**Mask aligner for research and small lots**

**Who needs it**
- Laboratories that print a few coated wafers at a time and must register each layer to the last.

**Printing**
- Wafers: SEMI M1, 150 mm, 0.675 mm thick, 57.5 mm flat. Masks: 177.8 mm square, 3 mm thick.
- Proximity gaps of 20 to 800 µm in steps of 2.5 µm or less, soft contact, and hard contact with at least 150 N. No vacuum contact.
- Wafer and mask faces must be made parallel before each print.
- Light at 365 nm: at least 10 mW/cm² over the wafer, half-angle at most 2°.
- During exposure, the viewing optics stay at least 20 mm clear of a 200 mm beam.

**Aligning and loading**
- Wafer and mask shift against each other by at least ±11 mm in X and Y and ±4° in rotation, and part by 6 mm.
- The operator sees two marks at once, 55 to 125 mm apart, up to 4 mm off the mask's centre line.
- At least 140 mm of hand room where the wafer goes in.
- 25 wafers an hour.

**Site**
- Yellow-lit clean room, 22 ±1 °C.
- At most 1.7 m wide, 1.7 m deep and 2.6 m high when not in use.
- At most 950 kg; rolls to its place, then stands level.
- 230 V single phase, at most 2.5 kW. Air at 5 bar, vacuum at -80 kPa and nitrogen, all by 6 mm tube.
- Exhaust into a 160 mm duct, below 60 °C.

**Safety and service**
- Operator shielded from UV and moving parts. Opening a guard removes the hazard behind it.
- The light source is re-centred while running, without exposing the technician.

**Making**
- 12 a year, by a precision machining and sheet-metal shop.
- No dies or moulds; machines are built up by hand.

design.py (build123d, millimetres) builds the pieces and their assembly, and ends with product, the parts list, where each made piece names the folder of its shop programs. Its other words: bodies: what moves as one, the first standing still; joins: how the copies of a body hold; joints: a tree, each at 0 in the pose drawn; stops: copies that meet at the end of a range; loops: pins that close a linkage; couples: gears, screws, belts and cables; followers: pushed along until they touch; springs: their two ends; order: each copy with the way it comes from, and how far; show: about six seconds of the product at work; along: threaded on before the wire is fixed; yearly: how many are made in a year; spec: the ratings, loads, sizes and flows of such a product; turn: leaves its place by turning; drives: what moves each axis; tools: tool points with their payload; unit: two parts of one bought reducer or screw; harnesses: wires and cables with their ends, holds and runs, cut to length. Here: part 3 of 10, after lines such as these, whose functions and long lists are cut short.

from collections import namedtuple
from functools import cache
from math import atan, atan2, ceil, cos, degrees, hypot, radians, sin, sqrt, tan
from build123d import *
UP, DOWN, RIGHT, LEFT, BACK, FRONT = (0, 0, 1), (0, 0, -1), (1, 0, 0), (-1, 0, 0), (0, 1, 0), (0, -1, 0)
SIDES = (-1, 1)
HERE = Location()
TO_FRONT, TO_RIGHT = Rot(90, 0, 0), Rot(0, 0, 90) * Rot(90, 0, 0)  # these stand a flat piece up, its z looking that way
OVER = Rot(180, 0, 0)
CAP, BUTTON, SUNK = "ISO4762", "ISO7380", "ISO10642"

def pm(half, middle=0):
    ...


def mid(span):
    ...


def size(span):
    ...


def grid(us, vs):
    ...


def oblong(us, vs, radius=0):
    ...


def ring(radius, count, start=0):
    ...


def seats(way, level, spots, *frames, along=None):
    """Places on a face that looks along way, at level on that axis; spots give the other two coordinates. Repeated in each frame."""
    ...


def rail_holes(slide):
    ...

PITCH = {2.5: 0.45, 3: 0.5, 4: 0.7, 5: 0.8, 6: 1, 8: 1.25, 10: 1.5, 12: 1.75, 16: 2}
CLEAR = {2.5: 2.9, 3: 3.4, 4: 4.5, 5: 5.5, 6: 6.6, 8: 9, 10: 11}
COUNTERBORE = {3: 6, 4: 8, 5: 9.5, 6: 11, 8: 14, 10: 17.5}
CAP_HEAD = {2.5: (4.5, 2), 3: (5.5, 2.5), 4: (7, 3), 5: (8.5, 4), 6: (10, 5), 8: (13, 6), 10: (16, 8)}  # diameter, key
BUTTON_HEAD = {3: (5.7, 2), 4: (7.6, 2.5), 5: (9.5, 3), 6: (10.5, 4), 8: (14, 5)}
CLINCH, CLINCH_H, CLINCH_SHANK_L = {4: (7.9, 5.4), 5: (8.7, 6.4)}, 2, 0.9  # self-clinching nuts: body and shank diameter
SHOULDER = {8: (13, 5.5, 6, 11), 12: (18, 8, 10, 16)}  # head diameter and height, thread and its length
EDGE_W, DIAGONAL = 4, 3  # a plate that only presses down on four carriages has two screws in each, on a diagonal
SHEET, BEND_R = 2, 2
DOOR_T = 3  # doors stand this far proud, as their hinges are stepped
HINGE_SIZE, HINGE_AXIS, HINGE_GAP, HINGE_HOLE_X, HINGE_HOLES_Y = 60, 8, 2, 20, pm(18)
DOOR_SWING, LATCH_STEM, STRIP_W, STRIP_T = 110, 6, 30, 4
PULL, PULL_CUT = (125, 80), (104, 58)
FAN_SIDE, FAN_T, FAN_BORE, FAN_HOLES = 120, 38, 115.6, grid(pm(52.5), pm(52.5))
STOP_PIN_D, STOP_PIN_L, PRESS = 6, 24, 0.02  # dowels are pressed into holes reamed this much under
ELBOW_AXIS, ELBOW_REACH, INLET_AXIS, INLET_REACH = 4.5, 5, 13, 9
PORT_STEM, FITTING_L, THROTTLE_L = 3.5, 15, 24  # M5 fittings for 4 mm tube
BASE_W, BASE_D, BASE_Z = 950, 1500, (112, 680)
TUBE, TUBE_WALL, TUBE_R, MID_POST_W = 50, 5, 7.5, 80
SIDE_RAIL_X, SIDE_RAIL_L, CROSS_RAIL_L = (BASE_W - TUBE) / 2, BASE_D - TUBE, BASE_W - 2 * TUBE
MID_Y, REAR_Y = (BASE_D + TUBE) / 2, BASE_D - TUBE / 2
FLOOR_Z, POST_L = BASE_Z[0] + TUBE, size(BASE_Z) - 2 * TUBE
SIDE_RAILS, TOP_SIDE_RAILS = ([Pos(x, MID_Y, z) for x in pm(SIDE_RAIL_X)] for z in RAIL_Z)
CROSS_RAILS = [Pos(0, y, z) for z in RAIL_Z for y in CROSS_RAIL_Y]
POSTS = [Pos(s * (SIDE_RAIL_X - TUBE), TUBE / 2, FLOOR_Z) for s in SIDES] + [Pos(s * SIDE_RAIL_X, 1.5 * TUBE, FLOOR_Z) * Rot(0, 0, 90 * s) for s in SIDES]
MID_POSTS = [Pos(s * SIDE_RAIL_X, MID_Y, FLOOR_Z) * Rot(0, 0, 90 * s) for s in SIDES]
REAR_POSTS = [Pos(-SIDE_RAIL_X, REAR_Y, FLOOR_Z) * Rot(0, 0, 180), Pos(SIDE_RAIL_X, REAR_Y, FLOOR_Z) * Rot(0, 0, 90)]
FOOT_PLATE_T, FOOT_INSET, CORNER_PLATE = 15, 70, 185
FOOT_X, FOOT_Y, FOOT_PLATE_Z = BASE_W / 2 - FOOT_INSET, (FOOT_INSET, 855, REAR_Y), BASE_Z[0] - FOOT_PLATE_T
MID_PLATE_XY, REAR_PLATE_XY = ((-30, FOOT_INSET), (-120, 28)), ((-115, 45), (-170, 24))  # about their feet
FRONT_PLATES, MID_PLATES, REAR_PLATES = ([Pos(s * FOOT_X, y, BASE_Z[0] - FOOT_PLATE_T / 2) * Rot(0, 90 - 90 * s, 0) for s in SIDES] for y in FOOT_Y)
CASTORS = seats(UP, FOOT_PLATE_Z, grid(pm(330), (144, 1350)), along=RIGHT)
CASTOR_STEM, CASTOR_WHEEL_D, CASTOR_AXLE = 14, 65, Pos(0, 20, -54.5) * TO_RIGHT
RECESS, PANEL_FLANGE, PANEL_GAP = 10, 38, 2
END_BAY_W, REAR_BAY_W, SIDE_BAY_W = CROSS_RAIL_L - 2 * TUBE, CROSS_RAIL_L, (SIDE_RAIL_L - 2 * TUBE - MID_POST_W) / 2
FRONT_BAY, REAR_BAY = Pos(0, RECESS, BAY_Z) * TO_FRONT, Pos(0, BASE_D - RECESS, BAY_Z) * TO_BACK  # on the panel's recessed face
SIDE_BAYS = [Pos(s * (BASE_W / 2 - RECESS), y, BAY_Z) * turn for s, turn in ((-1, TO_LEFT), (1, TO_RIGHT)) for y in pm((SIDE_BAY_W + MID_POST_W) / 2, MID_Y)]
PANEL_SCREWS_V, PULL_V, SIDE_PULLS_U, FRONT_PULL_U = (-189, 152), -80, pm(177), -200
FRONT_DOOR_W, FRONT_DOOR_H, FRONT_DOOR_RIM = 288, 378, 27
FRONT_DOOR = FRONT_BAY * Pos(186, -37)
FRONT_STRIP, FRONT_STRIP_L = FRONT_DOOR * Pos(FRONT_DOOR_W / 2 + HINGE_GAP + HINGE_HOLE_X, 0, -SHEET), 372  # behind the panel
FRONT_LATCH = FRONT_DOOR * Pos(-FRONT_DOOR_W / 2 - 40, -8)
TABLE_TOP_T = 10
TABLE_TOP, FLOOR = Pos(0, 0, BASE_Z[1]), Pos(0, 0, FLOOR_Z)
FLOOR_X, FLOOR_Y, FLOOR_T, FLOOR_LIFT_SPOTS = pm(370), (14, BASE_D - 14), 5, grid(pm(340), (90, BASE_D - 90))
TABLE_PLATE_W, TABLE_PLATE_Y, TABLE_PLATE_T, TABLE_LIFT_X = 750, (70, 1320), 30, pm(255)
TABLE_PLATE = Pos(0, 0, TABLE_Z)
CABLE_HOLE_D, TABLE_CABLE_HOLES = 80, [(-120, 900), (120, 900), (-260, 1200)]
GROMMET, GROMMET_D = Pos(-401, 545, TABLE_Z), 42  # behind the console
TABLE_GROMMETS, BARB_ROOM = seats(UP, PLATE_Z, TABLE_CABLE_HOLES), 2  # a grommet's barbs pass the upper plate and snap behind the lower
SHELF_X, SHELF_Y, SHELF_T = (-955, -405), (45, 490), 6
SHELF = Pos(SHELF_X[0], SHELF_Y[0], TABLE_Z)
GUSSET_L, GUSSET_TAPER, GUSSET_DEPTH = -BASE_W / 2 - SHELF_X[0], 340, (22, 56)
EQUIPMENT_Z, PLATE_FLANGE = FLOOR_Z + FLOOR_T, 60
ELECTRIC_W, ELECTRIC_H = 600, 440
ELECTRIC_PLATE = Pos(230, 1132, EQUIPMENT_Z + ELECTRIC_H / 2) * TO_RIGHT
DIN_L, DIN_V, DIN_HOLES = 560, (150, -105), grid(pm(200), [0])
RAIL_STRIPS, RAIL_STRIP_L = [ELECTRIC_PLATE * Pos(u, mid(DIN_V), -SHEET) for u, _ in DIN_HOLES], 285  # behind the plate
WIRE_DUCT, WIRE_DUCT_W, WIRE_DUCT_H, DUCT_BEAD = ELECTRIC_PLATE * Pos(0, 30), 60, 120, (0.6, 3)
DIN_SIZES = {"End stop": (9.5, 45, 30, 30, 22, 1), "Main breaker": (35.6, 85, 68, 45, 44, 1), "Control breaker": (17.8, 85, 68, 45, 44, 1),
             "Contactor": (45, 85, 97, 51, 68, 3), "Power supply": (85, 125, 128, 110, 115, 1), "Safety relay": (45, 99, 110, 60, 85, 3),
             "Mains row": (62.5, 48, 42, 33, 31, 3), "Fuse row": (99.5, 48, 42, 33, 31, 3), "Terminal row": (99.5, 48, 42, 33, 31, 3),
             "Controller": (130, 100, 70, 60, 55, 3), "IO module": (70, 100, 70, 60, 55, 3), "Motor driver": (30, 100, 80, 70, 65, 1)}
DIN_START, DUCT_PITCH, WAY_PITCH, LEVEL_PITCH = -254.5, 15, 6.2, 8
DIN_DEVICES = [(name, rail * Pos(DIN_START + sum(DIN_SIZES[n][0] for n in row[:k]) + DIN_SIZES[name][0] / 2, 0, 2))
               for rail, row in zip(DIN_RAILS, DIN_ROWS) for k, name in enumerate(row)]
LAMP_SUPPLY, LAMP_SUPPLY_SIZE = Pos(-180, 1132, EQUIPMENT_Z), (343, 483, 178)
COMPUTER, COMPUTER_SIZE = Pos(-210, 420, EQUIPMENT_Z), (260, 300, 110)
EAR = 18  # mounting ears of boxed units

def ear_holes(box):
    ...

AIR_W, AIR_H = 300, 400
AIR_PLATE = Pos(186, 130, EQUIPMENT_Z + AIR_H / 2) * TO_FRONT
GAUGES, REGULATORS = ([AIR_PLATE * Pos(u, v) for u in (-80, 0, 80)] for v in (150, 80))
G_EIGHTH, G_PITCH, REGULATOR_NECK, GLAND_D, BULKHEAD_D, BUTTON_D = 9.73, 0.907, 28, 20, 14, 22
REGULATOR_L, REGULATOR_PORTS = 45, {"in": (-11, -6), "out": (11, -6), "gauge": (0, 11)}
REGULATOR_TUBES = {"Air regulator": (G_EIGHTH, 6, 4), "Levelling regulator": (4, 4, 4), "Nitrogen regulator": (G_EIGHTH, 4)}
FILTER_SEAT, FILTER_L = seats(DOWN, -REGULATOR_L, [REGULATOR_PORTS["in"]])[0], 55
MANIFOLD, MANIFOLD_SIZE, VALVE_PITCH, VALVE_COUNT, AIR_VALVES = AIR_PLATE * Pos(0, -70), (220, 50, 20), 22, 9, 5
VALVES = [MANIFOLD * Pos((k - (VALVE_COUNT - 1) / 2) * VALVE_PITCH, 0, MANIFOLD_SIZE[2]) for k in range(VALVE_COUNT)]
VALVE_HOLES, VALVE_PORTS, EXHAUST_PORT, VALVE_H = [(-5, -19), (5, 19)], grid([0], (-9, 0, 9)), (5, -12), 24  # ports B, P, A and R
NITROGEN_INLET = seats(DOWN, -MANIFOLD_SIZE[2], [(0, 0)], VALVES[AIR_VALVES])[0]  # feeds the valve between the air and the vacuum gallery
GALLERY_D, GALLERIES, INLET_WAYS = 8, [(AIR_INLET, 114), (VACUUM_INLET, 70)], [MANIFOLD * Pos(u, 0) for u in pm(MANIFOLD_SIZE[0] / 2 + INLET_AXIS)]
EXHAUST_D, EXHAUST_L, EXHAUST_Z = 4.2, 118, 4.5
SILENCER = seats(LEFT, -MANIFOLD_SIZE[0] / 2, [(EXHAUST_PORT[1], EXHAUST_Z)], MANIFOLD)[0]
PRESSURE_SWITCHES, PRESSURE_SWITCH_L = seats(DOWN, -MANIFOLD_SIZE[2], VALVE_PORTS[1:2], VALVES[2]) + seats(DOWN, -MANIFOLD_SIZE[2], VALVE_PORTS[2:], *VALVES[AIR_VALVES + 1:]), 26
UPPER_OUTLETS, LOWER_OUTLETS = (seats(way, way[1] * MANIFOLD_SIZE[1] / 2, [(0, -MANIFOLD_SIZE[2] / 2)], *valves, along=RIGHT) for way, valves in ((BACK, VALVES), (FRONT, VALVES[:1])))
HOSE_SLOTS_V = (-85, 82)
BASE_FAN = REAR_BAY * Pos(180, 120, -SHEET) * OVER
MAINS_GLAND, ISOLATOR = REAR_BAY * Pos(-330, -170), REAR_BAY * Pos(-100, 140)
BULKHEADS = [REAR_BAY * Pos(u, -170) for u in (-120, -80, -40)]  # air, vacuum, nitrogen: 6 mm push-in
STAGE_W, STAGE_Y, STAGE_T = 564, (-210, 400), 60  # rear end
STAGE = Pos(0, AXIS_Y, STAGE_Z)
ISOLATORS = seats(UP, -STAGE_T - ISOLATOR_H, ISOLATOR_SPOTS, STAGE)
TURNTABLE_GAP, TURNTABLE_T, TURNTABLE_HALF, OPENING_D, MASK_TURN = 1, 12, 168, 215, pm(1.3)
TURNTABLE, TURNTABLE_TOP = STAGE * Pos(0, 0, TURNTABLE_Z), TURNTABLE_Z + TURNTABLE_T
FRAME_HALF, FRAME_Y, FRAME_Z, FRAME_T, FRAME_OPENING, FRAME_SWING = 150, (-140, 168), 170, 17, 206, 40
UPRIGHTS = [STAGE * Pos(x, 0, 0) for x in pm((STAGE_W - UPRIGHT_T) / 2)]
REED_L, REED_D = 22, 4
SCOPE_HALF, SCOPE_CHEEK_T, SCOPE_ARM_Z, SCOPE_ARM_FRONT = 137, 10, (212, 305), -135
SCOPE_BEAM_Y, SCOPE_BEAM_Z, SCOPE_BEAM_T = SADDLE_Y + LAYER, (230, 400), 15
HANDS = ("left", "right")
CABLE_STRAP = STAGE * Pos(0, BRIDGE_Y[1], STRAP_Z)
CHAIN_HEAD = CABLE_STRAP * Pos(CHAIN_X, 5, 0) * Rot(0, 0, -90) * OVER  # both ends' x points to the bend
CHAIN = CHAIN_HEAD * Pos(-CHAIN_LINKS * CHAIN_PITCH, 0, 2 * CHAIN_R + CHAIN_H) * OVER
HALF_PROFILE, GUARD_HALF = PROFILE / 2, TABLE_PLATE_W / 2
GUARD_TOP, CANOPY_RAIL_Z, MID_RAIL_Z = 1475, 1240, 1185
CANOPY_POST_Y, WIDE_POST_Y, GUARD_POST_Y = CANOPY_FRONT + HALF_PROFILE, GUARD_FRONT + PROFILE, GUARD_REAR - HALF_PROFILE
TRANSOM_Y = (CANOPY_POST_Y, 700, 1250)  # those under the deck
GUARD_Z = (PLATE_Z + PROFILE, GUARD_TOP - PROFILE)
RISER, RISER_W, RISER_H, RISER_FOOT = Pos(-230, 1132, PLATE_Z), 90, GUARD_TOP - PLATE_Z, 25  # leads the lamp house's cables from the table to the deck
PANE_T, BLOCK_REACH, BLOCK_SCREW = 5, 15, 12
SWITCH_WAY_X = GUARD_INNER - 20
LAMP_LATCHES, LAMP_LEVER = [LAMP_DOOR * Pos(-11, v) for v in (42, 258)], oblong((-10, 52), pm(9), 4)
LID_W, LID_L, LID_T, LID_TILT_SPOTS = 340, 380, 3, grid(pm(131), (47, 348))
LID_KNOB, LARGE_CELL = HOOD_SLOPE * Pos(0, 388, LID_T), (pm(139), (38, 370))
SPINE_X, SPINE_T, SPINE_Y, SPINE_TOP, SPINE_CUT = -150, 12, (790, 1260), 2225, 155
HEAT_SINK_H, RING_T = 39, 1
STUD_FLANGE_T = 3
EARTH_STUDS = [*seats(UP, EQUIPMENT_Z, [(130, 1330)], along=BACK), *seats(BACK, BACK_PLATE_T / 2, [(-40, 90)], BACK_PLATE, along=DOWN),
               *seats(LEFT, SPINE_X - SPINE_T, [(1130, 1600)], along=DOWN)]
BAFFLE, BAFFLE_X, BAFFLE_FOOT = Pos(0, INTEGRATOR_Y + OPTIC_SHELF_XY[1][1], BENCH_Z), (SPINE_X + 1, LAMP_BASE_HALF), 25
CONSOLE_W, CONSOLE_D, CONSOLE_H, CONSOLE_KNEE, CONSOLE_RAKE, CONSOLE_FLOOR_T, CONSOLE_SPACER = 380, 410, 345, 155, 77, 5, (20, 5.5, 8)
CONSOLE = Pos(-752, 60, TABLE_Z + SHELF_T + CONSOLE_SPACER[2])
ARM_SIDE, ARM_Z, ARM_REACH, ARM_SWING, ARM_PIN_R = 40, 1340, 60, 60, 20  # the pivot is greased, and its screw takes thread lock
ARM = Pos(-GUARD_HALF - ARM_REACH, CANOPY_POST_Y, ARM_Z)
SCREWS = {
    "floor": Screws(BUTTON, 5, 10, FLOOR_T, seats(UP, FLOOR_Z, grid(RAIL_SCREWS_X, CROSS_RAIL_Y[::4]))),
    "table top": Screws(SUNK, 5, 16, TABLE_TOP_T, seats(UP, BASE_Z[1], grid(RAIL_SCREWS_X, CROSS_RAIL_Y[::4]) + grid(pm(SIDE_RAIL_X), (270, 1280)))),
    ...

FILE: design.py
# Sheets whose screws are undone in service, or that carry a latch, have clinch nuts behind these seats.
CLINCHED = {4: [(sheet, seat) for sheet, name in (("House back-1", "hatch"), ("Hood slope-1", "lid")) for seat in SCREWS[name].seats],
            5: [("Front panel-1", FRONT_LATCH), *[("Right house side-1", latch) for latch in LAMP_LATCHES], ("Hood slope-1", LID_KNOB * Pos(0, 0, -LID_T))]}
CLINCH_NUTS = {f"Clinch nut M{m}-{k}": held for m in CLINCHED for k, held in enumerate(CLINCHED[m], 1)}


# ---------------------------------------------------------------- cable ties: each passes through two holes of its piece, or through a stick-on mount
Tie = namedtuple("Tie", "on place d mount")  # the place lies on the face, with x along the bundle; d is the bundle's width
TIE_HOLE_D, TIE_PITCH, TIE_MOUNT_W, TIE_MOUNT_H, HOSE_WAY_D = 5.5, 145, 19, 4.5, 16


def tie(on, frame, way, level, spot, along, d, mount=False):
    return Tie(on, seats(way, level, [spot], frame, along=along)[0], d, mount)


def mounted_tie(*where):
    return tie(*where, mount=True)


def floor_tie(spot, along, d):
    return tie("Floor-1", HERE, UP, EQUIPMENT_Z, spot, along, d)


def stage_tie(spot, along, d):
    return mounted_tie("Stage base-1", STAGE, UP, 0, spot, along, d)


def tie_row(name, count, first):
    return {f"{name} {k + 1}": first._replace(place=first.place * Pos(k * TIE_PITCH, 0, 0)) for k in range(count)}


TIES = {
    # drives and cameras
    "left cheek": tie("Scope cheek-1", STAGE, RIGHT, -SCOPE_HALF, (130, 350), UP, 5),
    "right cheek": tie("Scope cheek-2", STAGE, LEFT, SCOPE_HALF, (130, 350), UP, 5),
    "scope beam": mounted_tie("Scope beam-1", STAGE, UP, SCOPE_BEAM_Z[1], (0, SCOPE_BEAM_Y + SCOPE_BEAM_T / 2), BACK, 4),
    "strap": tie("Cable strap-1", CABLE_STRAP, DOWN, 0, (20, 50), BACK, 15),
    "chain head": tie("Cable strap-1", CHAIN_HEAD, UP, 0, (-45, 0), RIGHT, 15),
    "chain foot": tie("Chain tray-1", CHAIN, UP, 0, (-45, 0), RIGHT, 15),
    "chain riser": mounted_tie("Upright-2", UPRIGHTS[1], BACK, STAGE_Y[1], (0, 200), UP, 15),
    "stage left": stage_tie((-185, 20), BACK, 8),
    "stage middle": stage_tie((-20, 200), RIGHT, 8),
    "stage right": stage_tie((230, 110), BACK, 11),
    "stage rear": stage_tie((120, 300), BACK, 13),
    "upper drives": tie("Electric plate-1", ELECTRIC_PLATE, LEFT, -ELECTRIC_W / 2, (140, -30), BACK, 20),
    "lower drives": tie("Electric plate-1", ELECTRIC_PLATE, LEFT, -ELECTRIC_W / 2, (-60, -30), BACK, 20),
    "floor cameras": floor_tie((40, 735), RIGHT, 10),
    **{f"{where} drivers": floor_tie((273, y), BACK, d) for where, y, d in (("rear", 1162, 13), ("front", 1042, 18), ("past", 890, 19))},
    # mains
    "mains cord": tie("Electric plate-1", ELECTRIC_PLATE, RIGHT, ELECTRIC_W / 2, (-40, -30), BACK, 9),
    "mains rear": tie("Electric plate-1", ELECTRIC_PLATE, BACK, ELECTRIC_H / 2, (230, -30), RIGHT, 10),
    "mains middle": tie("Electric plate-1", ELECTRIC_PLATE, BACK, ELECTRIC_H / 2, (-15, -30), RIGHT, 17),
    "mains front": tie("Electric plate-1", ELECTRIC_PLATE, BACK, ELECTRIC_H / 2, (-60, -30), RIGHT, 17),
    "mains drop": tie("Electric plate-1", ELECTRIC_PLATE, DOWN, -SHEET, (-115, -25), BACK, 16),
    "floor mains": floor_tie((130, 960), BACK, 16),
    **tie_row("floor cords", 3, floor_tie((-10, 835), LEFT, 12)),
    **tie_row("console cords", 2, tie("Console shell-1", CONSOLE, BACK, CONSOLE_D, (-90, 125), UP, 12)),
    "post cords": mounted_tie("Mid post-1", HERE, RIGHT, TUBE - BASE_W / 2, (MID_Y + 20, 400), UP, 12),
    # controls
    "floor right": floor_tie((260, 735), BACK, 21),
    **tie_row("floor controls", 4, floor_tie((135, 680), LEFT, 20)),
    **tie_row("valve leads", 2, floor_tie((186, 585), FRONT, 11)),
    "floor valves": floor_tie((186, 260), BACK, 11),
    "post controls": mounted_tie("Mid post-1", HERE, RIGHT, TUBE - BASE_W / 2, (MID_Y - 20, 400), UP, 20),
    **tie_row("console back", 2, tie("Console shell-1", CONSOLE, BACK, CONSOLE_D, (20, 125), UP, 10)),
    "console floor": tie("Console floor-1", CONSOLE, UP, CONSOLE_FLOOR_T, (100, 240), BACK, 11),
    "wide post": mounted_tie("Wide post-1", HERE, LEFT, -GUARD_HALF, (WIDE_POST_Y, 1080), UP, 11),
    "canopy rail": mounted_tie("Canopy rail-1", HERE, LEFT, -GUARD_HALF, (400, CANOPY_RAIL_Z), BACK, 11),
    "arm root": tie("Monitor arm-1", ARM, BACK, ARM_SIDE / 2, (-110, ARM_SIDE / 2), RIGHT, 11),
    "arm end": mounted_tie("Monitor arm-1", ARM, BACK, ARM_SIDE / 2, (-260, ARM_SIDE / 2), RIGHT, 11),
    "rear flange": tie("Electric plate-1", ELECTRIC_PLATE, RIGHT, ELECTRIC_W / 2, (130, -30), BACK, 20),
    "under table": mounted_tie("Table top-1", HERE, DOWN, BASE_Z[1], (-40, 1245), RIGHT, 17),
    **tie_row("controls riser", 4, tie("Cable riser-1", RISER, BACK, 0, (20, 140), UP, 18)),
    **{f"{hand} pane": mounted_tie("Top pane-1", HERE, DOWN, GUARD_TOP - PANE_T, (s * SWITCH_WAY_X, 480), BACK, 4) for s, hand in zip(SIDES, HANDS)},
    **{f"{hand} transom": mounted_tie("Transom-2", HERE, DOWN, GUARD_Z[1], (s * SWITCH_WAY_X, TRANSOM_Y[1]), BACK, 4) for s, hand in zip(SIDES, HANDS)},
    **{f"{hand} deck": mounted_tie("Deck-1", HERE, DOWN, GUARD_TOP, (s * SWITCH_WAY_X, 900), BACK, 4) for s, hand in zip(SIDES, HANDS)},
    "under deck": mounted_tie("Deck-1", HERE, DOWN, GUARD_TOP, (0, 1010), RIGHT, 4),
    **tie_row("lower spine", 3, tie("Spine-1", HERE, LEFT, SPINE_X - SPINE_T, (1215, 1690), UP, 15)),
    "upper spine": tie("Spine-1", HERE, LEFT, SPINE_X - SPINE_T, (1215, 2080), UP, 9),
    "spine top": tie("Spine-1", HERE, LEFT, SPINE_X - SPINE_T, (1165, 2160), UP, 9),
    "rear panel": tie("Rear panel-1", REAR_BAY, DOWN, -SHEET, (20, 120), RIGHT, 4),
    "front spine": tie("Spine-1", HERE, LEFT, SPINE_X - SPINE_T, (1050, 1905), BACK, 10),
    "baffle": tie("Baffle-1", BAFFLE, FRONT, 0, (-30, 370), RIGHT, 10),
    # lamp
    **tie_row("lamp riser", 4, tie("Cable riser-1", RISER, BACK, 0, (-22, 140), UP, 13)),
    "lamp cable": tie("Spine-1", HERE, LEFT, SPINE_X - SPINE_T, (1180, 1550), UP, 12),
    "anode lead": tie("Spine-1", HERE, LEFT, SPINE_X - SPINE_T, (1160, 1740), UP, 5),
    # hoses
    **tie_row("rear supply", 4, floor_tie((80, 1340), FRONT, 12)),
    **tie_row("front supply", 2, floor_tie((80, 605), FRONT, 12)),
    "hoses front": floor_tie((20, 340), BACK, 16),
    "hoses middle": floor_tie((-40, 600), BACK, 16),
    "stage hoses": stage_tie((-120, 320), BACK, 13),
    "upright hoses": mounted_tie("Upright-1", UPRIGHTS[0], BACK, STAGE_Y[1], (0, 250), UP, 7),
    **{f"{hand} {where} turntable": mounted_tie("Turntable-1", TURNTABLE, UP, TURNTABLE_T, (s * (FRAME_HALF + 12), y), BACK, 4)
       for s, hand in zip(SIDES, HANDS) for where, y in (("front", -100), ("rear", 85))},
    # cylinder switches
    "upper switches": mounted_tie("Upright-1", STAGE, LEFT, -STAGE_W / 2, (0, 440), UP, 5),
    "lower switches": mounted_tie("Upright-1", STAGE, LEFT, -STAGE_W / 2, (-8, 230), UP, 5),
}
TIE_MOUNTS = {name: f"Tie mount-{k}" for k, name in enumerate([name for name in TIES if TIES[name].mount], 1)}


# ---------------------------------------------------------------- features
HANGING = (Align.CENTER, Align.CENTER, Align.MAX)
STANDING = (Align.CENTER, Align.CENTER, Align.MIN)
CUT = Mode.SUBTRACT


def outline(corners):
    """A sketch through corners (u, v); a third number rounds that corner."""
    with BuildSketch(mode=Mode.PRIVATE) as sketch:
        Polygon(*[corner[:2] for corner in corners], align=None)
        for u, v, radius in (corner for corner in corners if len(corner) == 3 and corner[2]):
            fillet(sketch.vertices().sort_by_distance((u, v, 0))[0], radius)
    return sketch.sketch


def bent(line, t=SHEET):
    """The section of a bent sheet: line is one face, and the metal lies to its left."""
    ways = [(Vector(b) - Vector(a)).normalized() for a, b in zip(line, line[1:])]
    near, far = [], []
    for (u, v), a, b in zip(line, ways[:1] + ways, ways + ways[-1:]):
        turn = a.cross(b).Z
        radii = (0, 0) if abs(turn) < 1e-9 else (BEND_R + t, BEND_R) if turn > 0 else (BEND_R, BEND_R + t)
        shift = t / (1 + a.dot(b))
        near.append((u, v, radii[0]))
        far.append((u - (a.Y + b.Y) * shift, v + (a.X + b.X) * shift, radii[1]))
    return near + far[::-1]


def channel(width, depth):
    return bent([(width / 2, -depth), (width / 2, 0), (-width / 2, 0), (-width / 2, -depth)])


def prism(axis, span, corners, mode=Mode.ADD, at=HERE):
    """Extrudes an outline over span along x, y or z; its corners give the other two coordinates."""
    plane, way = {"x": (Plane.YZ, RIGHT), "y": (Plane.XZ, BACK), "z": (Plane.XY, UP)}[axis]
    start, end = (at * Pos(Vector(way) * level) for level in span)
    run = end.position - start.position
    extrude(start * plane.location * outline(corners), run.length, run.normalized(), mode=mode)


def block(xs, ys, zs, radius=0, mode=Mode.ADD, at=HERE):
    prism("z", zs, oblong(xs, ys, radius), mode, at)


def turned(corners, mode=Mode.ADD, at=HERE):
    """Revolves corners (r, z) about z."""
    revolve(at * Plane.XZ.location * outline(corners), Axis.Z.located(at), mode=mode)


def disc(d, zs, spots=((0, 0),), mode=Mode.ADD, at=HERE):
    with Locations(*[at * Pos(x, y, zs[0]) for x, y in spots]):
        Cylinder(d / 2, size(zs), align=STANDING, mode=mode)


def hexagon(flats, zs, mode=Mode.ADD):
    prism("z", zs, ring(flats / sqrt(3), 6), mode)


def slots(places, length, width, zs):
    with BuildSketch(mode=Mode.PRIVATE) as sketch:
        SlotOverall(length, width)
    for place in places:
        extrude(place * Pos(0, 0, zs[0]) * sketch.sketch, size(zs), mode=CUT)


def pan(width, height, depth):
    """A sheet with four flanges folded to -z, and relieved corners."""
    x, y = width / 2 - SHEET - BEND_R - 0.5, height / 2 - SHEET - BEND_R - 0.5
    prism("y", pm(y), channel(width, depth))
    prism("x", pm(x), channel(height, depth))


def drill(places, d, depth):
    with Locations(*places):
        Cylinder(d / 2, depth, align=HANGING, mode=CUT)


def tapping_drill(m, pitch=None):
    return round(m - (pitch or PITCH[m]) + 0.01, 1)


def tap(places, m, depth, pitch=None):
    """Blind threads; the tapping drill goes three pitches deeper."""
    drill(places, m, depth)
    drill(places, tapping_drill(m, pitch), depth + 3 * (pitch or PITCH[m]))


def thread_depth(s):
    return round(s.length - s.grip + 1.5 * PITCH[s.m] + 0.5)


def within(at, places, lift=0):
    """Places of the product, as the piece that stands at `at` sees them."""
    return [at.inverse() * place * Pos(0, 0, lift) for place in places]


def clearance_holes(at, *names):
    for s in map(SCREWS.get, names):
        drill(within(at, s.seats, s.grip), CLEAR[s.m], s.grip)
        if s.kind == SUNK:
            with Locations(*within(at, s.seats, s.grip)):
                Cone(s.m / 2, 1.12 * s.m, 0.62 * s.m, align=HANGING, mode=CUT)


def counterbored_holes(at, thickness, *names):
    clearance_holes(at, *names)
    for s in map(SCREWS.get, names):
        drill(within(at, s.seats, thickness), COUNTERBORE[s.m], thickness - s.grip)


def tapped_holes(at, *names, through=0):
    for s in map(SCREWS.get, names):
        if through:
            drill(within(at, s.seats), s.m, through)
        else:
            tap(within(at, s.seats), s.m, thread_depth(s))


def clinch_holes(at, piece):
    for m, nuts in CLINCHED.items():
        for sheet, seat in nuts:
            if sheet == f"{piece}-1":
                drill(within(at, [seat]), CLINCH[m][1], SHEET)


def tie_holes(at, piece, t):
    for on, place, d, mount in TIES.values():
        if on == f"{piece}-1" and not mount:
            drill(within(at, [place * Pos(0, y, 0) for y in pm(max(round(d / 2), 5))]), TIE_HOLE_D, t)


def switch_groove(at, reed, reach):
    block(pm(reach), pm(REED_D / 2), (-REED_D, 0), mode=CUT, at=at.inverse() * reed)


def stop_slot(at, pin, travel, zs):
    """The slot whose ends meet a stop pin at the ends of travel, which runs along the pin's x."""
    slots([at.inverse() * pin * Pos(-mid(travel), 0, 0)], size(travel) + STOP_PIN_D, STOP_PIN_D + 1, zs)


def rail_edge(at, slide, *rails):
    """The machined edge that a master rail is pressed against; the other rail is set parallel by its carriages."""
    g = slide.guide
    for k in rails:
        block(pm(slide.length / 2 - 3), (-g.width / 2 - EDGE_W, -g.width / 2), (0, round(g.gap) - 1), at=at.inverse() * slide.rails[k])


def spread(piece, places):
    return [place * piece for place in places]


def screws(kind, m, length):
    return spread(make_screw(kind, m, length), [seat * Pos(0, 0, s.grip) for s in SCREWS.values() if s[:3] == (kind, m, length) for seat in s.seats])


# ---------------------------------------------------------------- standard parts
def make_screw(kind, m, length):
    head, key = CAP_HEAD[m] if kind == CAP else BUTTON_HEAD[m]
    tip = min(0.12 * m, 0.6)
    crown = {CAP: [(m / 2, 0), (head / 2, 0), (head / 2, 0.9 * m), (0.45 * head, m), (0, m)],
             BUTTON: [(m / 2, 0), (head / 2, 0), (head / 2, 0.1 * m), (0.36 * head, 0.55 * m, 0.3 * m), (0, 0.55 * m)],
             SUNK: [(m / 2, -0.62 * m), (1.12 * m, 0), (0, 0)]}[kind]
    top = crown[-1][1]
    with BuildPart() as screw:
        turned([(0, -length), (m / 2 - tip, -length), (m / 2, tip - length), *crown])
        hexagon(key, (top - 0.4 * m, top), CUT)
    return screw.part


def make_nut(bore, flats, height):
    with BuildPart() as nut:
        hexagon(flats, (0, height))
        disc(bore, (0, height), mode=CUT)
    return nut.part


def make_clinch_nut(m):
    body, shank = CLINCH[m]
    with BuildPart() as nut:
        disc(body, (0, CLINCH_H))
        disc(shank, (-CLINCH_SHANK_L, 0))
        disc(m, (-CLINCH_SHANK_L, CLINCH_H), mode=CUT)
    return nut.part


def clinch_nuts(m):
    return spread(make_clinch_nut(m), [seat * Pos(0, 0, -SHEET) * OVER for _, seat in CLINCHED[m]])


def make_shoulder_screw(d, length):
    head, height, m, thread_l = SHOULDER[d]
    with BuildPart() as screw:
        disc(head, (0, height))
        disc(d - 0.03, (-length, 0))
        disc(m, (-length - thread_l, -length))
        hexagon(d / 2, (height / 2, height), CUT)
    return screw.part


def make_dowel(d, length):
    with BuildPart() as pin:
        disc(d, (0, length))
        chamfer(pin.edges().filter_by(GeomType.CIRCLE), d / 10)
    return pin.part


def make_sleeve(outer, bore, length):
    """Also a washer or a spacer."""
    with BuildPart() as sleeve:
        turned(oblong((bore / 2, outer / 2), (0, length)))
    return sleeve.part


def make_spring(coil):
    return make_sleeve(coil.outer, coil.outer - 2 * coil.wire, coil.length)


def make_o_ring(bore, cord):
    with BuildPart() as seal:
        Torus((bore + cord) / 2, cord / 2)
    return seal.part


def elbow(at=HERE):
    """The banjo of an M5 elbow on a port's face; its tube leaves along x."""
    block((-3.5, ELBOW_REACH), pm(3.5), (0, 8), 1, at=at)
    prism("z", (8, 10), ring(3.4, 6), at=at)
    drill(seats(RIGHT, ELBOW_REACH, [(0, ELBOW_AXIS)], at), 2, ELBOW_REACH)


def make_elbow():
    with BuildPart() as fitting:
        elbow()
        disc(5, (-PORT_STEM, 0))
        disc(2.4, (-PORT_STEM, 6), mode=CUT)
    return fitting.part


def straight_fitting(length):
    turned([(0, -PORT_STEM), (2.5, -PORT_STEM), (2.5, 0), (3.9, 0), (3.9, length - 3), (3, length - 3), (3, length - 1), (4, length - 1), (4, length), (0, length)])
    hexagon(8, (0.5, 5))
    disc(2.4, (-PORT_STEM, length), mode=CUT)
    disc(4, (length - 11, length), mode=CUT)


def make_push_in_fitting():
    with BuildPart() as fitting:
        straight_fitting(FITTING_L)
    return fitting.part


def make_throttle():
    with BuildPart() as throttle:
        turned([(0, 0), (3, 0), (3, 9), (1.5, 9), (1.5, 11), (3, 11), (3, 15, 0.5), (0, 15)], at=Pos(0, 0, 9) * TO_RIGHT)  # needle and its knob
        straight_fitting(THROTTLE_L)
    return throttle.part


def rail_section(g, play=0):
    w, waist, h = g.width / 2 + play, 0.4 * g.width + play, g.height
    half = [(w, 0), (w, 0.45 * h), (waist, 0.58 * h), (waist, 0.68 * h), (w, 0.8 * h), (w, h + play)]
    return half + [(-y, z) for y, z in reversed(half)]


def make_rail(slide):
    g = slide.guide
    with BuildPart() as rail:
        prism("x", pm(slide.length / 2), rail_section(g))
        disc(g.m + 0.5, (0, g.height), rail_holes(slide), CUT)
        disc(CAP_HEAD[g.m][0] + 0.5, (g.seat, g.height), rail_holes(slide), CUT)
    return rail.part


@cache
def make_carriage(g):
    with BuildPart() as carriage:
        block(pm(0.32 * g.car_l), pm(g.car_w / 2), (g.gap, g.top))
        block(pm(g.car_l / 2), pm(g.car_w / 2 - 0.3), (g.gap, g.top - 0.5))  # end caps and wipers
        prism("x", pm(g.car_l / 2), rail_section(g, 0.05), CUT)
        disc(g.m, (g.top - g.deep, g.top), grid(pm(g.along / 2), pm(g.across / 2)), CUT)
    return carriage.part


def make_hinge_fixed_leaf():
    half = HINGE_SIZE / 2
    pin = Pos(0, 0, HINGE_AXIS) * TO_FRONT
    with BuildPart() as leaf:
        block((HINGE_GAP, half), pm(half), (0, 3), 3)
        for ys in ((-half, -15.1), (15.1, half)):
            disc(10, ys, at=pin)
            prism("y", ys, [(HINGE_GAP, 2), (9, 2), (4, HINGE_AXIS + 2), (0, HINGE_AXIS)])
        disc(5, pm(half), at=pin)
        disc(CLEAR[4], (0, 3), grid([HINGE_HOLE_X], HINGE_HOLES_Y), CUT)
    return leaf.part


def make_hinge_door_leaf():
    half = HINGE_SIZE / 2
    pin = Pos(0, 0, HINGE_AXIS) * TO_FRONT
    with BuildPart() as leaf:
        block((-half, -6), pm(half), (DOOR_T, DOOR_T + 3), 3)
        block((-7, 0), pm(15), (DOOR_T, DOOR_T + 3))
        disc(9.6, pm(15), at=pin)
        block((0, 7), pm(15), (3 - HINGE_AXIS, 0), at=Pos(0, 0, HINGE_AXIS) * Rot(0, -DOOR_SWING, 0))  # stop lug, which meets the fixed leaf
        disc(5.1, pm(half), mode=CUT, at=pin)
        disc(CLEAR[4], (DOOR_T, DOOR_T + 3), grid([-HINGE_HOLE_X], HINGE_HOLES_Y), CUT)
    return leaf.part


def make_latch_stud():
    with BuildPart() as stud:
        turned([(0, -LATCH_STEM), (2.5, -LATCH_STEM), (2.5, 0), (7, 0), (7, DOOR_T), (4, DOOR_T), (4, 11), (7, 11), (7, 15, 2), (0, 15)])
    return stud.part


def make_latch_lever(corners):
    with BuildPart() as lever:
        prism("z", (DOOR_T, 11), corners)
        disc(8.06, (DOOR_T, 11), mode=CUT)
    return lever.part


def make_flush_pull():
    (w, h), (cut_w, cut_h) = PULL, PULL_CUT
    with BuildPart() as pull:
        block(pm(w / 2), pm(h / 2), (0, 3), 8)
        chamfer(pull.edges().group_by(Axis.Z)[-1], 1.5)
        block(pm(cut_w / 2 - 0.1), pm(cut_h / 2 - 0.1), (-24, 0), 4)
        for s in SIDES:  # barbs behind the panel
            prism("x", pm(15), [(s * (cut_h / 2 - 0.5), -SHEET), (s * (cut_h / 2 + 0.5), -SHEET), (s * (cut_h / 2 - 0.5), -SHEET - 5)])
        block(pm(cut_w / 2 - 2), pm(cut_h / 2 - 2), (-22, 0), 2.5, CUT)
        block(pm(cut_w / 2 - 8), (2 - cut_h / 2, cut_h / 2 - 14), (0, 3), 5, CUT)
    return pull.part


def make_bow_handle(pitch, reach, bar):
    with BuildPart() as handle:
        with BuildLine(Plane.XZ):
            FilletPolyline((-pitch / 2, 0), (-pitch / 2, reach), (pitch / 2, reach), (pitch / 2, 0), radius=bar)
        with BuildSketch():
            with Locations((-pitch / 2, 0)):
                Circle(bar / 2)
        sweep()
        disc(4, (0, 10), grid(pm(pitch / 2), [0]), CUT)
    return handle.part


def make_fan_frame():
    with BuildPart() as frame:
        for zs in ((0, 5), (FAN_T - 5, FAN_T)):
            block(pm(FAN_SIDE / 2), pm(FAN_SIDE / 2), zs, 6)
        disc(FAN_SIDE - 0.4, (0, FAN_T))
        disc(FAN_BORE, (0, FAN_T), mode=CUT)
        disc(54, (0, 4.5))
        disc(8, (4.5, 25))
        for angle, zs in grid((0, 90), ((0, 4.5), (FAN_T, FAN_T + 1.5))):
            block(pm(FAN_SIDE / 2 - 1), pm(2.5), zs, at=Rot(0, 0, angle))
        for r in range(6, 56, 7):  # finger guard
            turned(oblong((r, r + 1.5), (FAN_T, FAN_T + 1.5)))
        disc(4, (0, FAN_T), FAN_HOLES, CUT)
    return frame.part

def make_fan_rotor():
    with BuildPart() as rotor:
        disc(54, (4.6, FAN_T - 1))
        for k in range(5):
            prism("x", (20, 53), [(-17, 8), (-15, 7), (17, 34), (15, 35)], at=Rot(0, 0, 72 * k))
        disc(8.06, (4.6, 25.1), mode=CUT)
    return rotor.part


def fan_grille(at):
    """Slots over a fan, too narrow for a finger."""
    for y in range(-50, 51, 10):
        slots([at * Pos(0, y, 0)], 2 * round(sqrt((FAN_BORE / 2) ** 2 - y * y)), 7, pm(SHEET))


# ---------------------------------------------------------------- base
def box_tube(axis, span, width=TUBE):
    prism(axis, span, oblong(pm(width / 2), pm(TUBE / 2), TUBE_R))
    prism(axis, span, oblong(pm(width / 2 - TUBE_WALL), pm(TUBE / 2 - TUBE_WALL), TUBE_R - TUBE_WALL), CUT)


def make_side_rail():
    with BuildPart() as rail:
        box_tube("y", pm(SIDE_RAIL_L / 2))
    return rail.part


def make_top_side_rail():
    with BuildPart() as rail:
        box_tube("y", pm(SIDE_RAIL_L / 2))
        tapped_holes(TOP_SIDE_RAILS[0], "table top", through=TUBE_WALL)
    return rail.part


def make_cross_rail():
    with BuildPart() as rail:
        box_tube("x", pm(CROSS_RAIL_L / 2))
        tapped_holes(CROSS_RAILS[0], "floor", through=TUBE_WALL)
        drill(seats(DOWN, -TUBE / 2, grid(pm(FOOT_X), [0])), 18, TUBE_WALL)  # weld vents; the rear feet's studs pass through them
    return rail.part


def base_post(at, width=TUBE):
    with BuildPart() as post:
        box_tube("z", (0, POST_L), width)
        tapped_holes(at, "side panels", "rear panel", through=TUBE_WALL)
    return post.part


def make_post():
    return base_post(POSTS[-1])


def make_mid_post():
    return base_post(MID_POSTS[0], MID_POST_W)


def make_rear_post():
    return base_post(REAR_POSTS[0])


def make_corner_cover():
    with BuildPart() as cover:
        revolve(Plane.XZ * outline(oblong((TUBE - SHEET, TUBE), (0, size(BASE_Z)))), Axis.Z, 90)
    return cover.part


def make_tube_plug():
    inner = TUBE / 2 - TUBE_WALL
    with BuildPart() as plug:
        block(pm(TUBE / 2), pm(TUBE / 2), (0, 3), TUBE_R)
        block(pm(inner - 1), pm(inner - 1), (-14, 0), 2)
        for z in (-4, -8, -12):  # ribs, as the tube bends them
            block(pm(inner + PRESS), pm(inner + PRESS), (z - 1, z), TUBE_R - TUBE_WALL + PRESS)
        block(pm(inner - 3), pm(inner - 3), (-14, 0), 1, CUT)
    return plug.part


def foot_plate(at, corners):
    with BuildPart() as plate:
        prism("z", pm(FOOT_PLATE_T / 2), corners)
        disc(16, pm(FOOT_PLATE_T / 2), mode=CUT)  # M16 for foot and castor
        drill(within(at, CASTORS, FOOT_PLATE_T), 16, FOOT_PLATE_T)
    return plate.part


def make_front_foot_plate():
    near, far = FOOT_INSET, CORNER_PLATE - FOOT_INSET
    return foot_plate(FRONT_PLATES[1], [(-far, -near), (near, -near, TUBE), (near, far), (-far, far, 8)])


def make_mid_foot_plate():
    return foot_plate(MID_PLATES[1], oblong(*MID_PLATE_XY, 4))


def make_rear_foot_plate():
    return foot_plate(REAR_PLATES[1], oblong(*REAR_PLATE_XY, 4))


def make_levelling_foot():
    with BuildPart() as foot:
        turned([(0, 0), (36, 0), (36, 7), (37.5, 7), (37.5, 18, 3), (16, 30), (8, 30), (8, 134), (7, 135), (0, 135)])
        hexagon(24, (30, 42))
    return foot.part


def make_castor_fork():
    _, trail, drop = CASTOR_AXLE.position
    with BuildPart() as fork:
        disc(16, (0, CASTOR_STEM))
        hexagon(36, (-6, 0))
        disc(56, (-18, -6))
        for xs in ((-21.5, -18.5), (18.5, 21.5)):
            prism("x", xs, [(-16, -14), (18, -14), (trail + 16, drop - 12, 10), (trail - 12, drop - 12, 10)])
        disc(10, pm(21.5), at=CASTOR_AXLE)
    return fork.part


def make_castor_wheel():
    with BuildPart() as wheel:
        turned([(5.03, -18.4), (CASTOR_WHEEL_D / 2, -18.4, 5), (CASTOR_WHEEL_D / 2, 18.4, 5), (5.03, 18.4)])
    return wheel.part


def make_floor():
    with BuildPart() as floor:
        block(FLOOR_X, FLOOR_Y, (0, FLOOR_T), 5)
        disc(8, (0, FLOOR_T), FLOOR_LIFT_SPOTS, CUT)  # M8 for eye bolts
        clearance_holes(FLOOR, "floor")
        tapped_holes(FLOOR, "electric plate", "air plate", "lamp supply", "computer", through=FLOOR_T)
        drill(within(FLOOR, EARTH_STUDS[:1]), 5, FLOOR_T)  # M5
        tie_holes(FLOOR, "Floor", FLOOR_T)
    return floor.part


def recessed_panel(bay_w):
    """A panel that lies back between two posts, with a flange on each."""
    wall, edge, proud = bay_w / 2 - SHEET - 1, bay_w / 2 + PANEL_FLANGE, RECESS + SHEET
    prism("y", pm(POST_L / 2 - PANEL_GAP), bent([(edge, proud), (wall, proud), (wall, 0), (-wall, 0), (-wall, proud), (-edge, proud)]))


def pull_cutout(at):
    block(pm(PULL_CUT[0] / 2), pm(PULL_CUT[1] / 2), (-SHEET, 0), 3, CUT, at)


def make_front_panel():
    with BuildPart() as panel:
        recessed_panel(END_BAY_W)
        pull_cutout(Pos(FRONT_PULL_U, PULL_V))
        block(pm(FRONT_DOOR_W / 2 - 10), pm(FRONT_DOOR_H / 2 - 10), (-SHEET, 0), 3, CUT, FRONT_BAY.inverse() * FRONT_DOOR)
        clinch_holes(FRONT_BAY, "Front panel")
        clearance_holes(FRONT_BAY, "front panel", "front hinges")
    return panel.part


def make_side_panel():
    with BuildPart() as panel:
        recessed_panel(SIDE_BAY_W)
        for u in SIDE_PULLS_U:
            pull_cutout(Pos(u, PULL_V))
        clearance_holes(SIDE_BAYS[0], "side panels")
    return panel.part


def make_rear_panel():
    with BuildPart() as panel:
        recessed_panel(REAR_BAY_W)
        fan_grille(REAR_BAY.inverse() * BASE_FAN)
        for places, d in (([MAINS_GLAND], GLAND_D), (BULKHEADS, BULKHEAD_D), ([ISOLATOR], BUTTON_D)):
            drill(within(REAR_BAY, places), d + 0.3, SHEET)
        clearance_holes(REAR_BAY, "rear panel", "base fan")
        tie_holes(REAR_BAY, "Rear panel", SHEET)
    return panel.part


def tapped_strip(at, length, *screw_sets):
    with BuildPart() as strip:
        block(pm(STRIP_W / 2), pm(length / 2), (-STRIP_T, 0), 3)
        tapped_holes(at, *screw_sets, through=STRIP_T)
    return strip.part


def make_front_hinge_strip():
    return tapped_strip(FRONT_STRIP, FRONT_STRIP_L, "front hinges")


def make_front_door():
    with BuildPart() as door:
        block(pm(FRONT_DOOR_W / 2), pm(FRONT_DOOR_H / 2), (0, DOOR_T), 3)
        block(pm(FRONT_DOOR_W / 2 - FRONT_DOOR_RIM), pm(FRONT_DOOR_H / 2 - FRONT_DOOR_RIM), (0, DOOR_T), 3, CUT)
        clearance_holes(FRONT_DOOR, "door infill")
        tapped_holes(FRONT_DOOR, "front door", through=DOOR_T)
    return door.part


def make_door_infill():
    with BuildPart() as infill:
        block(pm(FRONT_DOOR_W / 2 - 13), pm(FRONT_DOOR_H / 2 - 13), (-DOOR_T, 0), 3)
        tapped_holes(FRONT_DOOR, "door infill", through=DOOR_T)
        drill(within(FRONT_DOOR, SCREWS["front door"].seats, -DOOR_T), CLEAR[4], DOOR_T)  # room for the hinge screws' tips
    return infill.part


def make_table_top():
    x = BASE_W / 2
    with BuildPart() as top:
        prism("z", (0, TABLE_TOP_T), [(-x, 0, TUBE), (x, 0, TUBE), (x, BASE_D, 3), (-x, BASE_D, 3)])
        disc(CABLE_HOLE_D, (0, TABLE_TOP_T), TABLE_CABLE_HOLES, CUT)
        drill(within(TABLE_TOP, [GROMMET]), GROMMET_D, TABLE_TOP_T)
        clearance_holes(TABLE_TOP, "table top")
        tapped_holes(TABLE_TOP, "table plate", "shelf", through=TABLE_TOP_T)  # the M10 threads also take eye bolts
    return top.part


def make_table_plate():
    with BuildPart() as plate:
        block(pm(TABLE_PLATE_W / 2), TABLE_PLATE_Y, (0, TABLE_PLATE_T))
        disc(CABLE_HOLE_D + BARB_ROOM, (0, TABLE_PLATE_T), TABLE_CABLE_HOLES, CUT)
        for way, y in zip((FRONT, BACK), TABLE_PLATE_Y):
            tap(seats(way, y, grid(TABLE_LIFT_X, [TABLE_PLATE_T / 2])), 12, 24)  # for eye bolts
        counterbored_holes(TABLE_PLATE, TABLE_PLATE_T, "table plate")
        tap(within(TABLE_PLATE, ISOLATORS), 10, 18)
        tapped_holes(TABLE_PLATE, "stoppers", "frame feet", "junction box", "riser foot")
    return plate.part


def make_shelf():
    with BuildPart() as shelf:
        block((0, size(SHELF_X)), (0, size(SHELF_Y)), (0, SHELF_T), 4)
        clearance_holes(SHELF, "shelf", "console")
    return shelf.part


def make_shelf_gusset():
    tip, root = GUSSET_DEPTH
    with BuildPart() as gusset:
        prism("z", (0, SHELF_T), [(0, 0), (0, -tip, 4), (GUSSET_TAPER, -root), (GUSSET_L, -root), (GUSSET_L, 0)])
    return gusset.part


# ---------------------------------------------------------------- electrics and pneumatics
def make_electric_plate():
    with BuildPart() as plate:
        pan(ELECTRIC_W, ELECTRIC_H, PLATE_FLANGE)
        clearance_holes(ELECTRIC_PLATE, "electric plate", "din rails", "wire duct")
        tie_holes(ELECTRIC_PLATE, "Electric plate", SHEET)
    return plate.part


def make_rail_strip():
    return tapped_strip(RAIL_STRIPS[0], RAIL_STRIP_L, "din rails", "wire duct")


def make_din_rail():
    half = [(13.5, 0), (13.5, 6.5), (17.5, 6.5), (17.5, 7.5), (12.5, 7.5), (12.5, 1)]  # EN 60715 top-hat rail 35 x 7.5
    with BuildPart() as rail:
        prism("x", pm(DIN_L / 2), half + [(-y, z) for y, z in reversed(half)])
        disc(CLEAR[4], (0, 1), DIN_HOLES, CUT)
    return rail.part


def make_wire_duct():
    with BuildPart() as duct:
        block(pm(DIN_L / 2), pm(WIRE_DUCT_W / 2), (0, WIRE_DUCT_H))
        block(pm(DIN_L / 2), pm(WIRE_DUCT_W / 2 + DUCT_BEAD[0]), (WIRE_DUCT_H - DUCT_BEAD[1], WIRE_DUCT_H))
        block(pm(DIN_L / 2), pm(WIRE_DUCT_W / 2 - 2), (2, WIRE_DUCT_H), mode=CUT)
        with Locations((0, 0, 10)), GridLocations(DUCT_PITCH, 0, DIN_L // DUCT_PITCH, 1):
            Box(11, WIRE_DUCT_W + 2 * DUCT_BEAD[0], WIRE_DUCT_H, align=STANDING, mode=CUT)
        disc(CLEAR[4], (0, 2), DIN_HOLES, CUT)
    return duct.part


def make_duct_lid():
    """Its lips snap behind the beads on the duct's fingers."""
    wall, (bead, deep), t = WIRE_DUCT_W / 2, DUCT_BEAD, 1.5
    half = [(wall + bead, 0), (wall + bead, -deep), (wall + 0.1, -deep), (wall + 2 * bead, -2 * deep), (wall + bead + t, -2 * deep), (wall + bead + t, t)]
    with BuildPart() as lid:
        prism("x", pm(DIN_L / 2), half + [(-y, z) for y, z in reversed(half)])
    return lid.part


def terminal_ways(name):
    return max(int(DIN_SIZES[name][0] // WAY_PITCH) - 1, 1)


def make_din_device(name):
    width, height, depth, nose, shoulder, levels = DIN_SIZES[name]
    with BuildPart() as device:
        block(pm(width / 2), pm(height / 2), (0, shoulder + 5.5))
        block(pm(width / 2), pm(nose / 2), (0, depth + 5.5))
        block(pm(width / 2), pm(16), (0, 5.5), mode=CUT)
        block(pm(width / 2), pm(17.55), (4.45, 5.5), mode=CUT)
        with Locations(*[(0, 0, 0.55 * shoulder + 5.5 + LEVEL_PITCH * (k - levels // 2)) for k in range(levels)]), GridLocations(WAY_PITCH, height, terminal_ways(name), 2):
            Box(4, 12, 6, mode=CUT)  # terminals
        if name.endswith("breaker"):
            prism("x", pm(width / 2 - 3), [(-8, depth), (4, depth), (12, depth + 15), (7, depth + 17)])  # toggle
        if name == "Fuse row":
            with Locations((0, 0, depth)), GridLocations(WAY_PITCH, 0, terminal_ways(name), 1):
                Box(5, nose - 6, 20, align=STANDING)  # carriers for 5 x 20 fuses
    return device.part


def din_devices(name):
    return spread(make_din_device(name), [place for device, place in DIN_DEVICES if device == name])


def eared_case(box):
    width, length, height = box
    block(pm(width / 2), pm(length / 2), (0, height), 4)
    block(pm(width / 2 - 5), pm(length / 2 + EAR), (0, 3), 4)
    disc(CLEAR[5], (0, 3), ear_holes(box), CUT)


def make_boxed_unit(box):
    with BuildPart() as case:
        eared_case(box)
    return case.part


def make_lamp_supply():
    width, _, height = LAMP_SUPPLY_SIZE
    with BuildPart() as case:
        eared_case(LAMP_SUPPLY_SIZE)
        with Locations((0, -150, height / 2)), GridLocations(width, 12, 2, 11):
            Box(4, 6, height - 60, mode=CUT)  # vents
    return case.part


def make_vision_computer():
    width, length, height = COMPUTER_SIZE
    with BuildPart() as case:
        eared_case(COMPUTER_SIZE)
        with Locations((0, 0, height)), GridLocations(12, 0, width // 12 - 1, 1):
            Box(9, length, 22, align=HANGING, mode=CUT)  # cooling fins
    return case.part


def make_air_plate():
    with BuildPart() as plate:
        pan(AIR_W, AIR_H, PLATE_FLANGE)
        drill(within(AIR_PLATE, GAUGES), 10, SHEET)
        drill(within(AIR_PLATE, REGULATORS), REGULATOR_NECK + 0.5, SHEET)
        slots([AIR_PLATE.inverse() * MANIFOLD * Pos(0, v) for v in HOSE_SLOTS_V], 200, 20, (-SHEET, 0))  # hose ways
        drill(within(AIR_PLATE, [*INLET_WAYS, *[port * OVER for port in (NITROGEN_INLET, *PRESSURE_SWITCHES)]]), HOSE_WAY_D, SHEET)
        clearance_holes(AIR_PLATE, "air plate", "manifold")
    return plate.part


def make_gauge():
    with BuildPart() as gauge:
        disc(G_EIGHTH, (-10, 0))
        block(pm(7), pm(7), (0, 8))
        turned([(0, 8), (19.5, 8, 2), (19.5, 34), (18, 34), (18, 31), (0, 31)])
        block(pm(0.6), (-3, 14), (31, 32), at=Rot(0, 0, 135))
    return gauge.part


def make_gauge_socket():
    with BuildPart() as fitting:
        hexagon(14, (-12, 0))
        disc(10, (-26, -12))
        disc(G_EIGHTH, (-9, 0), mode=CUT)
        disc(4, (-26, -9), mode=CUT)
    return fitting.part


def make_regulator(name):
    with BuildPart() as regulator:
        block(pm(20), pm(20), (-REGULATOR_L, -SHEET), 4)
        disc(REGULATOR_NECK, (-SHEET, 10))
        turned([(0, 10), (13, 10), (12, 42, 2), (0, 42)])
        for spot, tube in zip(REGULATOR_PORTS.values(), REGULATOR_TUBES[name]):
            drill(seats(DOWN, -REGULATOR_L, [spot]), tube, 14)
    return regulator.part


def make_manifold():
    """Only the first valve works both ways; the others have their lower port closed by the face. The air valves exhaust through a gallery and a silencer,
    the mask and frame valves vent at the lower edge, and the nitrogen and wafer valves, which share the chuck's line, have their exhaust closed by the face."""
    length, width, height = MANIFOLD_SIZE
    stations, outlets = within(MANIFOLD, VALVES), within(MANIFOLD, UPPER_OUTLETS + LOWER_OUTLETS)
    with BuildPart() as manifold:
        block(pm(length / 2), pm(width / 2), (0, height))
        for inlet, depth in GALLERIES:
            drill(within(MANIFOLD, [inlet]), GALLERY_D, depth)
            tap(within(MANIFOLD, [inlet]), G_EIGHTH, 8, G_PITCH)
        drill(seats(UP, 0, VALVE_PORTS[1:], *stations) + seats(UP, 0, VALVE_PORTS[:1], stations[0]), 2.5, height / 2)
        drill([stations[AIR_VALVES]], 2.5, height)
        drill(outlets, 3, width / 2 - VALVE_PORTS[-1][1] + 3)
        drill(within(MANIFOLD, [SILENCER]), EXHAUST_D, EXHAUST_L)
        drill(seats(UP, 0, [EXHAUST_PORT], *stations[:AIR_VALVES]), 2.5, height - EXHAUST_Z)
        drill(seats(UP, 0, [EXHAUST_PORT], *stations[-2:]), 2.5, height / 2)
        drill(seats(FRONT, -width / 2, [(EXHAUST_PORT[0], -height / 2)], *stations[-2:]), 3, width / 2 + EXHAUST_PORT[1] + 2)
        drill(within(MANIFOLD, PRESSURE_SWITCHES), 2.5, height)
        tap(within(MANIFOLD, PRESSURE_SWITCHES), 5, 5)
        tap(outlets + within(MANIFOLD, [NITROGEN_INLET, SILENCER]), 5, 6)
        tapped_holes(MANIFOLD, "manifold", "valves")
    return manifold.part


def make_valve(coils=1):
    with BuildPart() as valve:
        block(pm(9), pm(24), (0, VALVE_H))
        block(pm(8), (-58, -24), (4, 14 + 16 * coils), 2)  # coil housing
        disc(2.5, (0, 8), [*VALVE_PORTS, EXHAUST_PORT], CUT)
        disc(CLEAR[3], (0, VALVE_H), VALVE_HOLES, CUT)
    return valve.part


def make_panel_fitting(d, flats, bore):
    """A gland or bulkhead union: hexagon and dome outside, thread through the panel."""
    with BuildPart() as fitting:
        disc(d, (-14, 0))
        hexagon(flats, (0, 6))
        turned([(0, 6), (d / 2, 6), (d / 2, 20, 3), (0, 20)])
        disc(bore, (-14, 20), mode=CUT)
    return fitting.part


def make_shut_off_valve():
    with BuildPart() as valve:
        disc(BULKHEAD_D, (-14, 32))
        hexagon(17, (0, 6))
        disc(24, (8, 22))  # sliding sleeve
        disc(6, (-14, 32), mode=CUT)
    return valve.part


def make_line_filter():
    with BuildPart() as cartridge:
        turned([(2.5, -6), (G_EIGHTH / 2, -6), (G_EIGHTH / 2, 0), (9, 0), (9, FILTER_L - 12), (6, FILTER_L - 10), (6, FILTER_L), (3, FILTER_L), (3, FILTER_L - 14), (2.5, FILTER_L - 14)])
    return cartridge.part


def make_main_switch():
    with BuildPart() as switch:
        block(pm(32), pm(32), (0, 6), 5)
        disc(44, (6, 14))
        block(pm(6), pm(26), (14, 32), 3)
        disc(BUTTON_D, (-14, 0))
        disc(BUTTON_D - 1, (-60, -14))
    return switch.part


def make_inlet_elbow():
    with BuildPart() as fitting:
        disc(G_EIGHTH, (-6, 0))
        hexagon(13, (0, 5))
        disc(11, (5, INLET_AXIS + 6))
        disc(10, (0, INLET_REACH), at=Pos(0, 0, INLET_AXIS) * TO_RIGHT)
        disc(5, (-6, INLET_AXIS + 3.5), mode=CUT)
        drill(seats(RIGHT, INLET_REACH, [(0, INLET_AXIS)]), 6, INLET_REACH - 1)
    return fitting.part


def make_reed_switch():
    with BuildPart() as switch:
        prism("x", pm(REED_L / 2), oblong(pm(REED_D / 2), (-REED_D, 0), 1))
    return switch.part


def make_earth_stud(stem):
    with BuildPart() as terminal:
        disc(5, (-stem, 10))
        hexagon(10, (0, STUD_FLANGE_T))
        hexagon(8, (STUD_FLANGE_T + RING_T, STUD_FLANGE_T + RING_T + 4))
    return terminal.part


def make_tie_mount():
    with BuildPart() as mount:
        block(pm(TIE_MOUNT_W / 2), pm(TIE_MOUNT_W / 2), (0, 1.5), 2)
        block(pm(4), pm(3), (0, TIE_MOUNT_H))
        block(pm(2.5), pm(3), (1.5, 3.3), mode=CUT)
    return mount.part
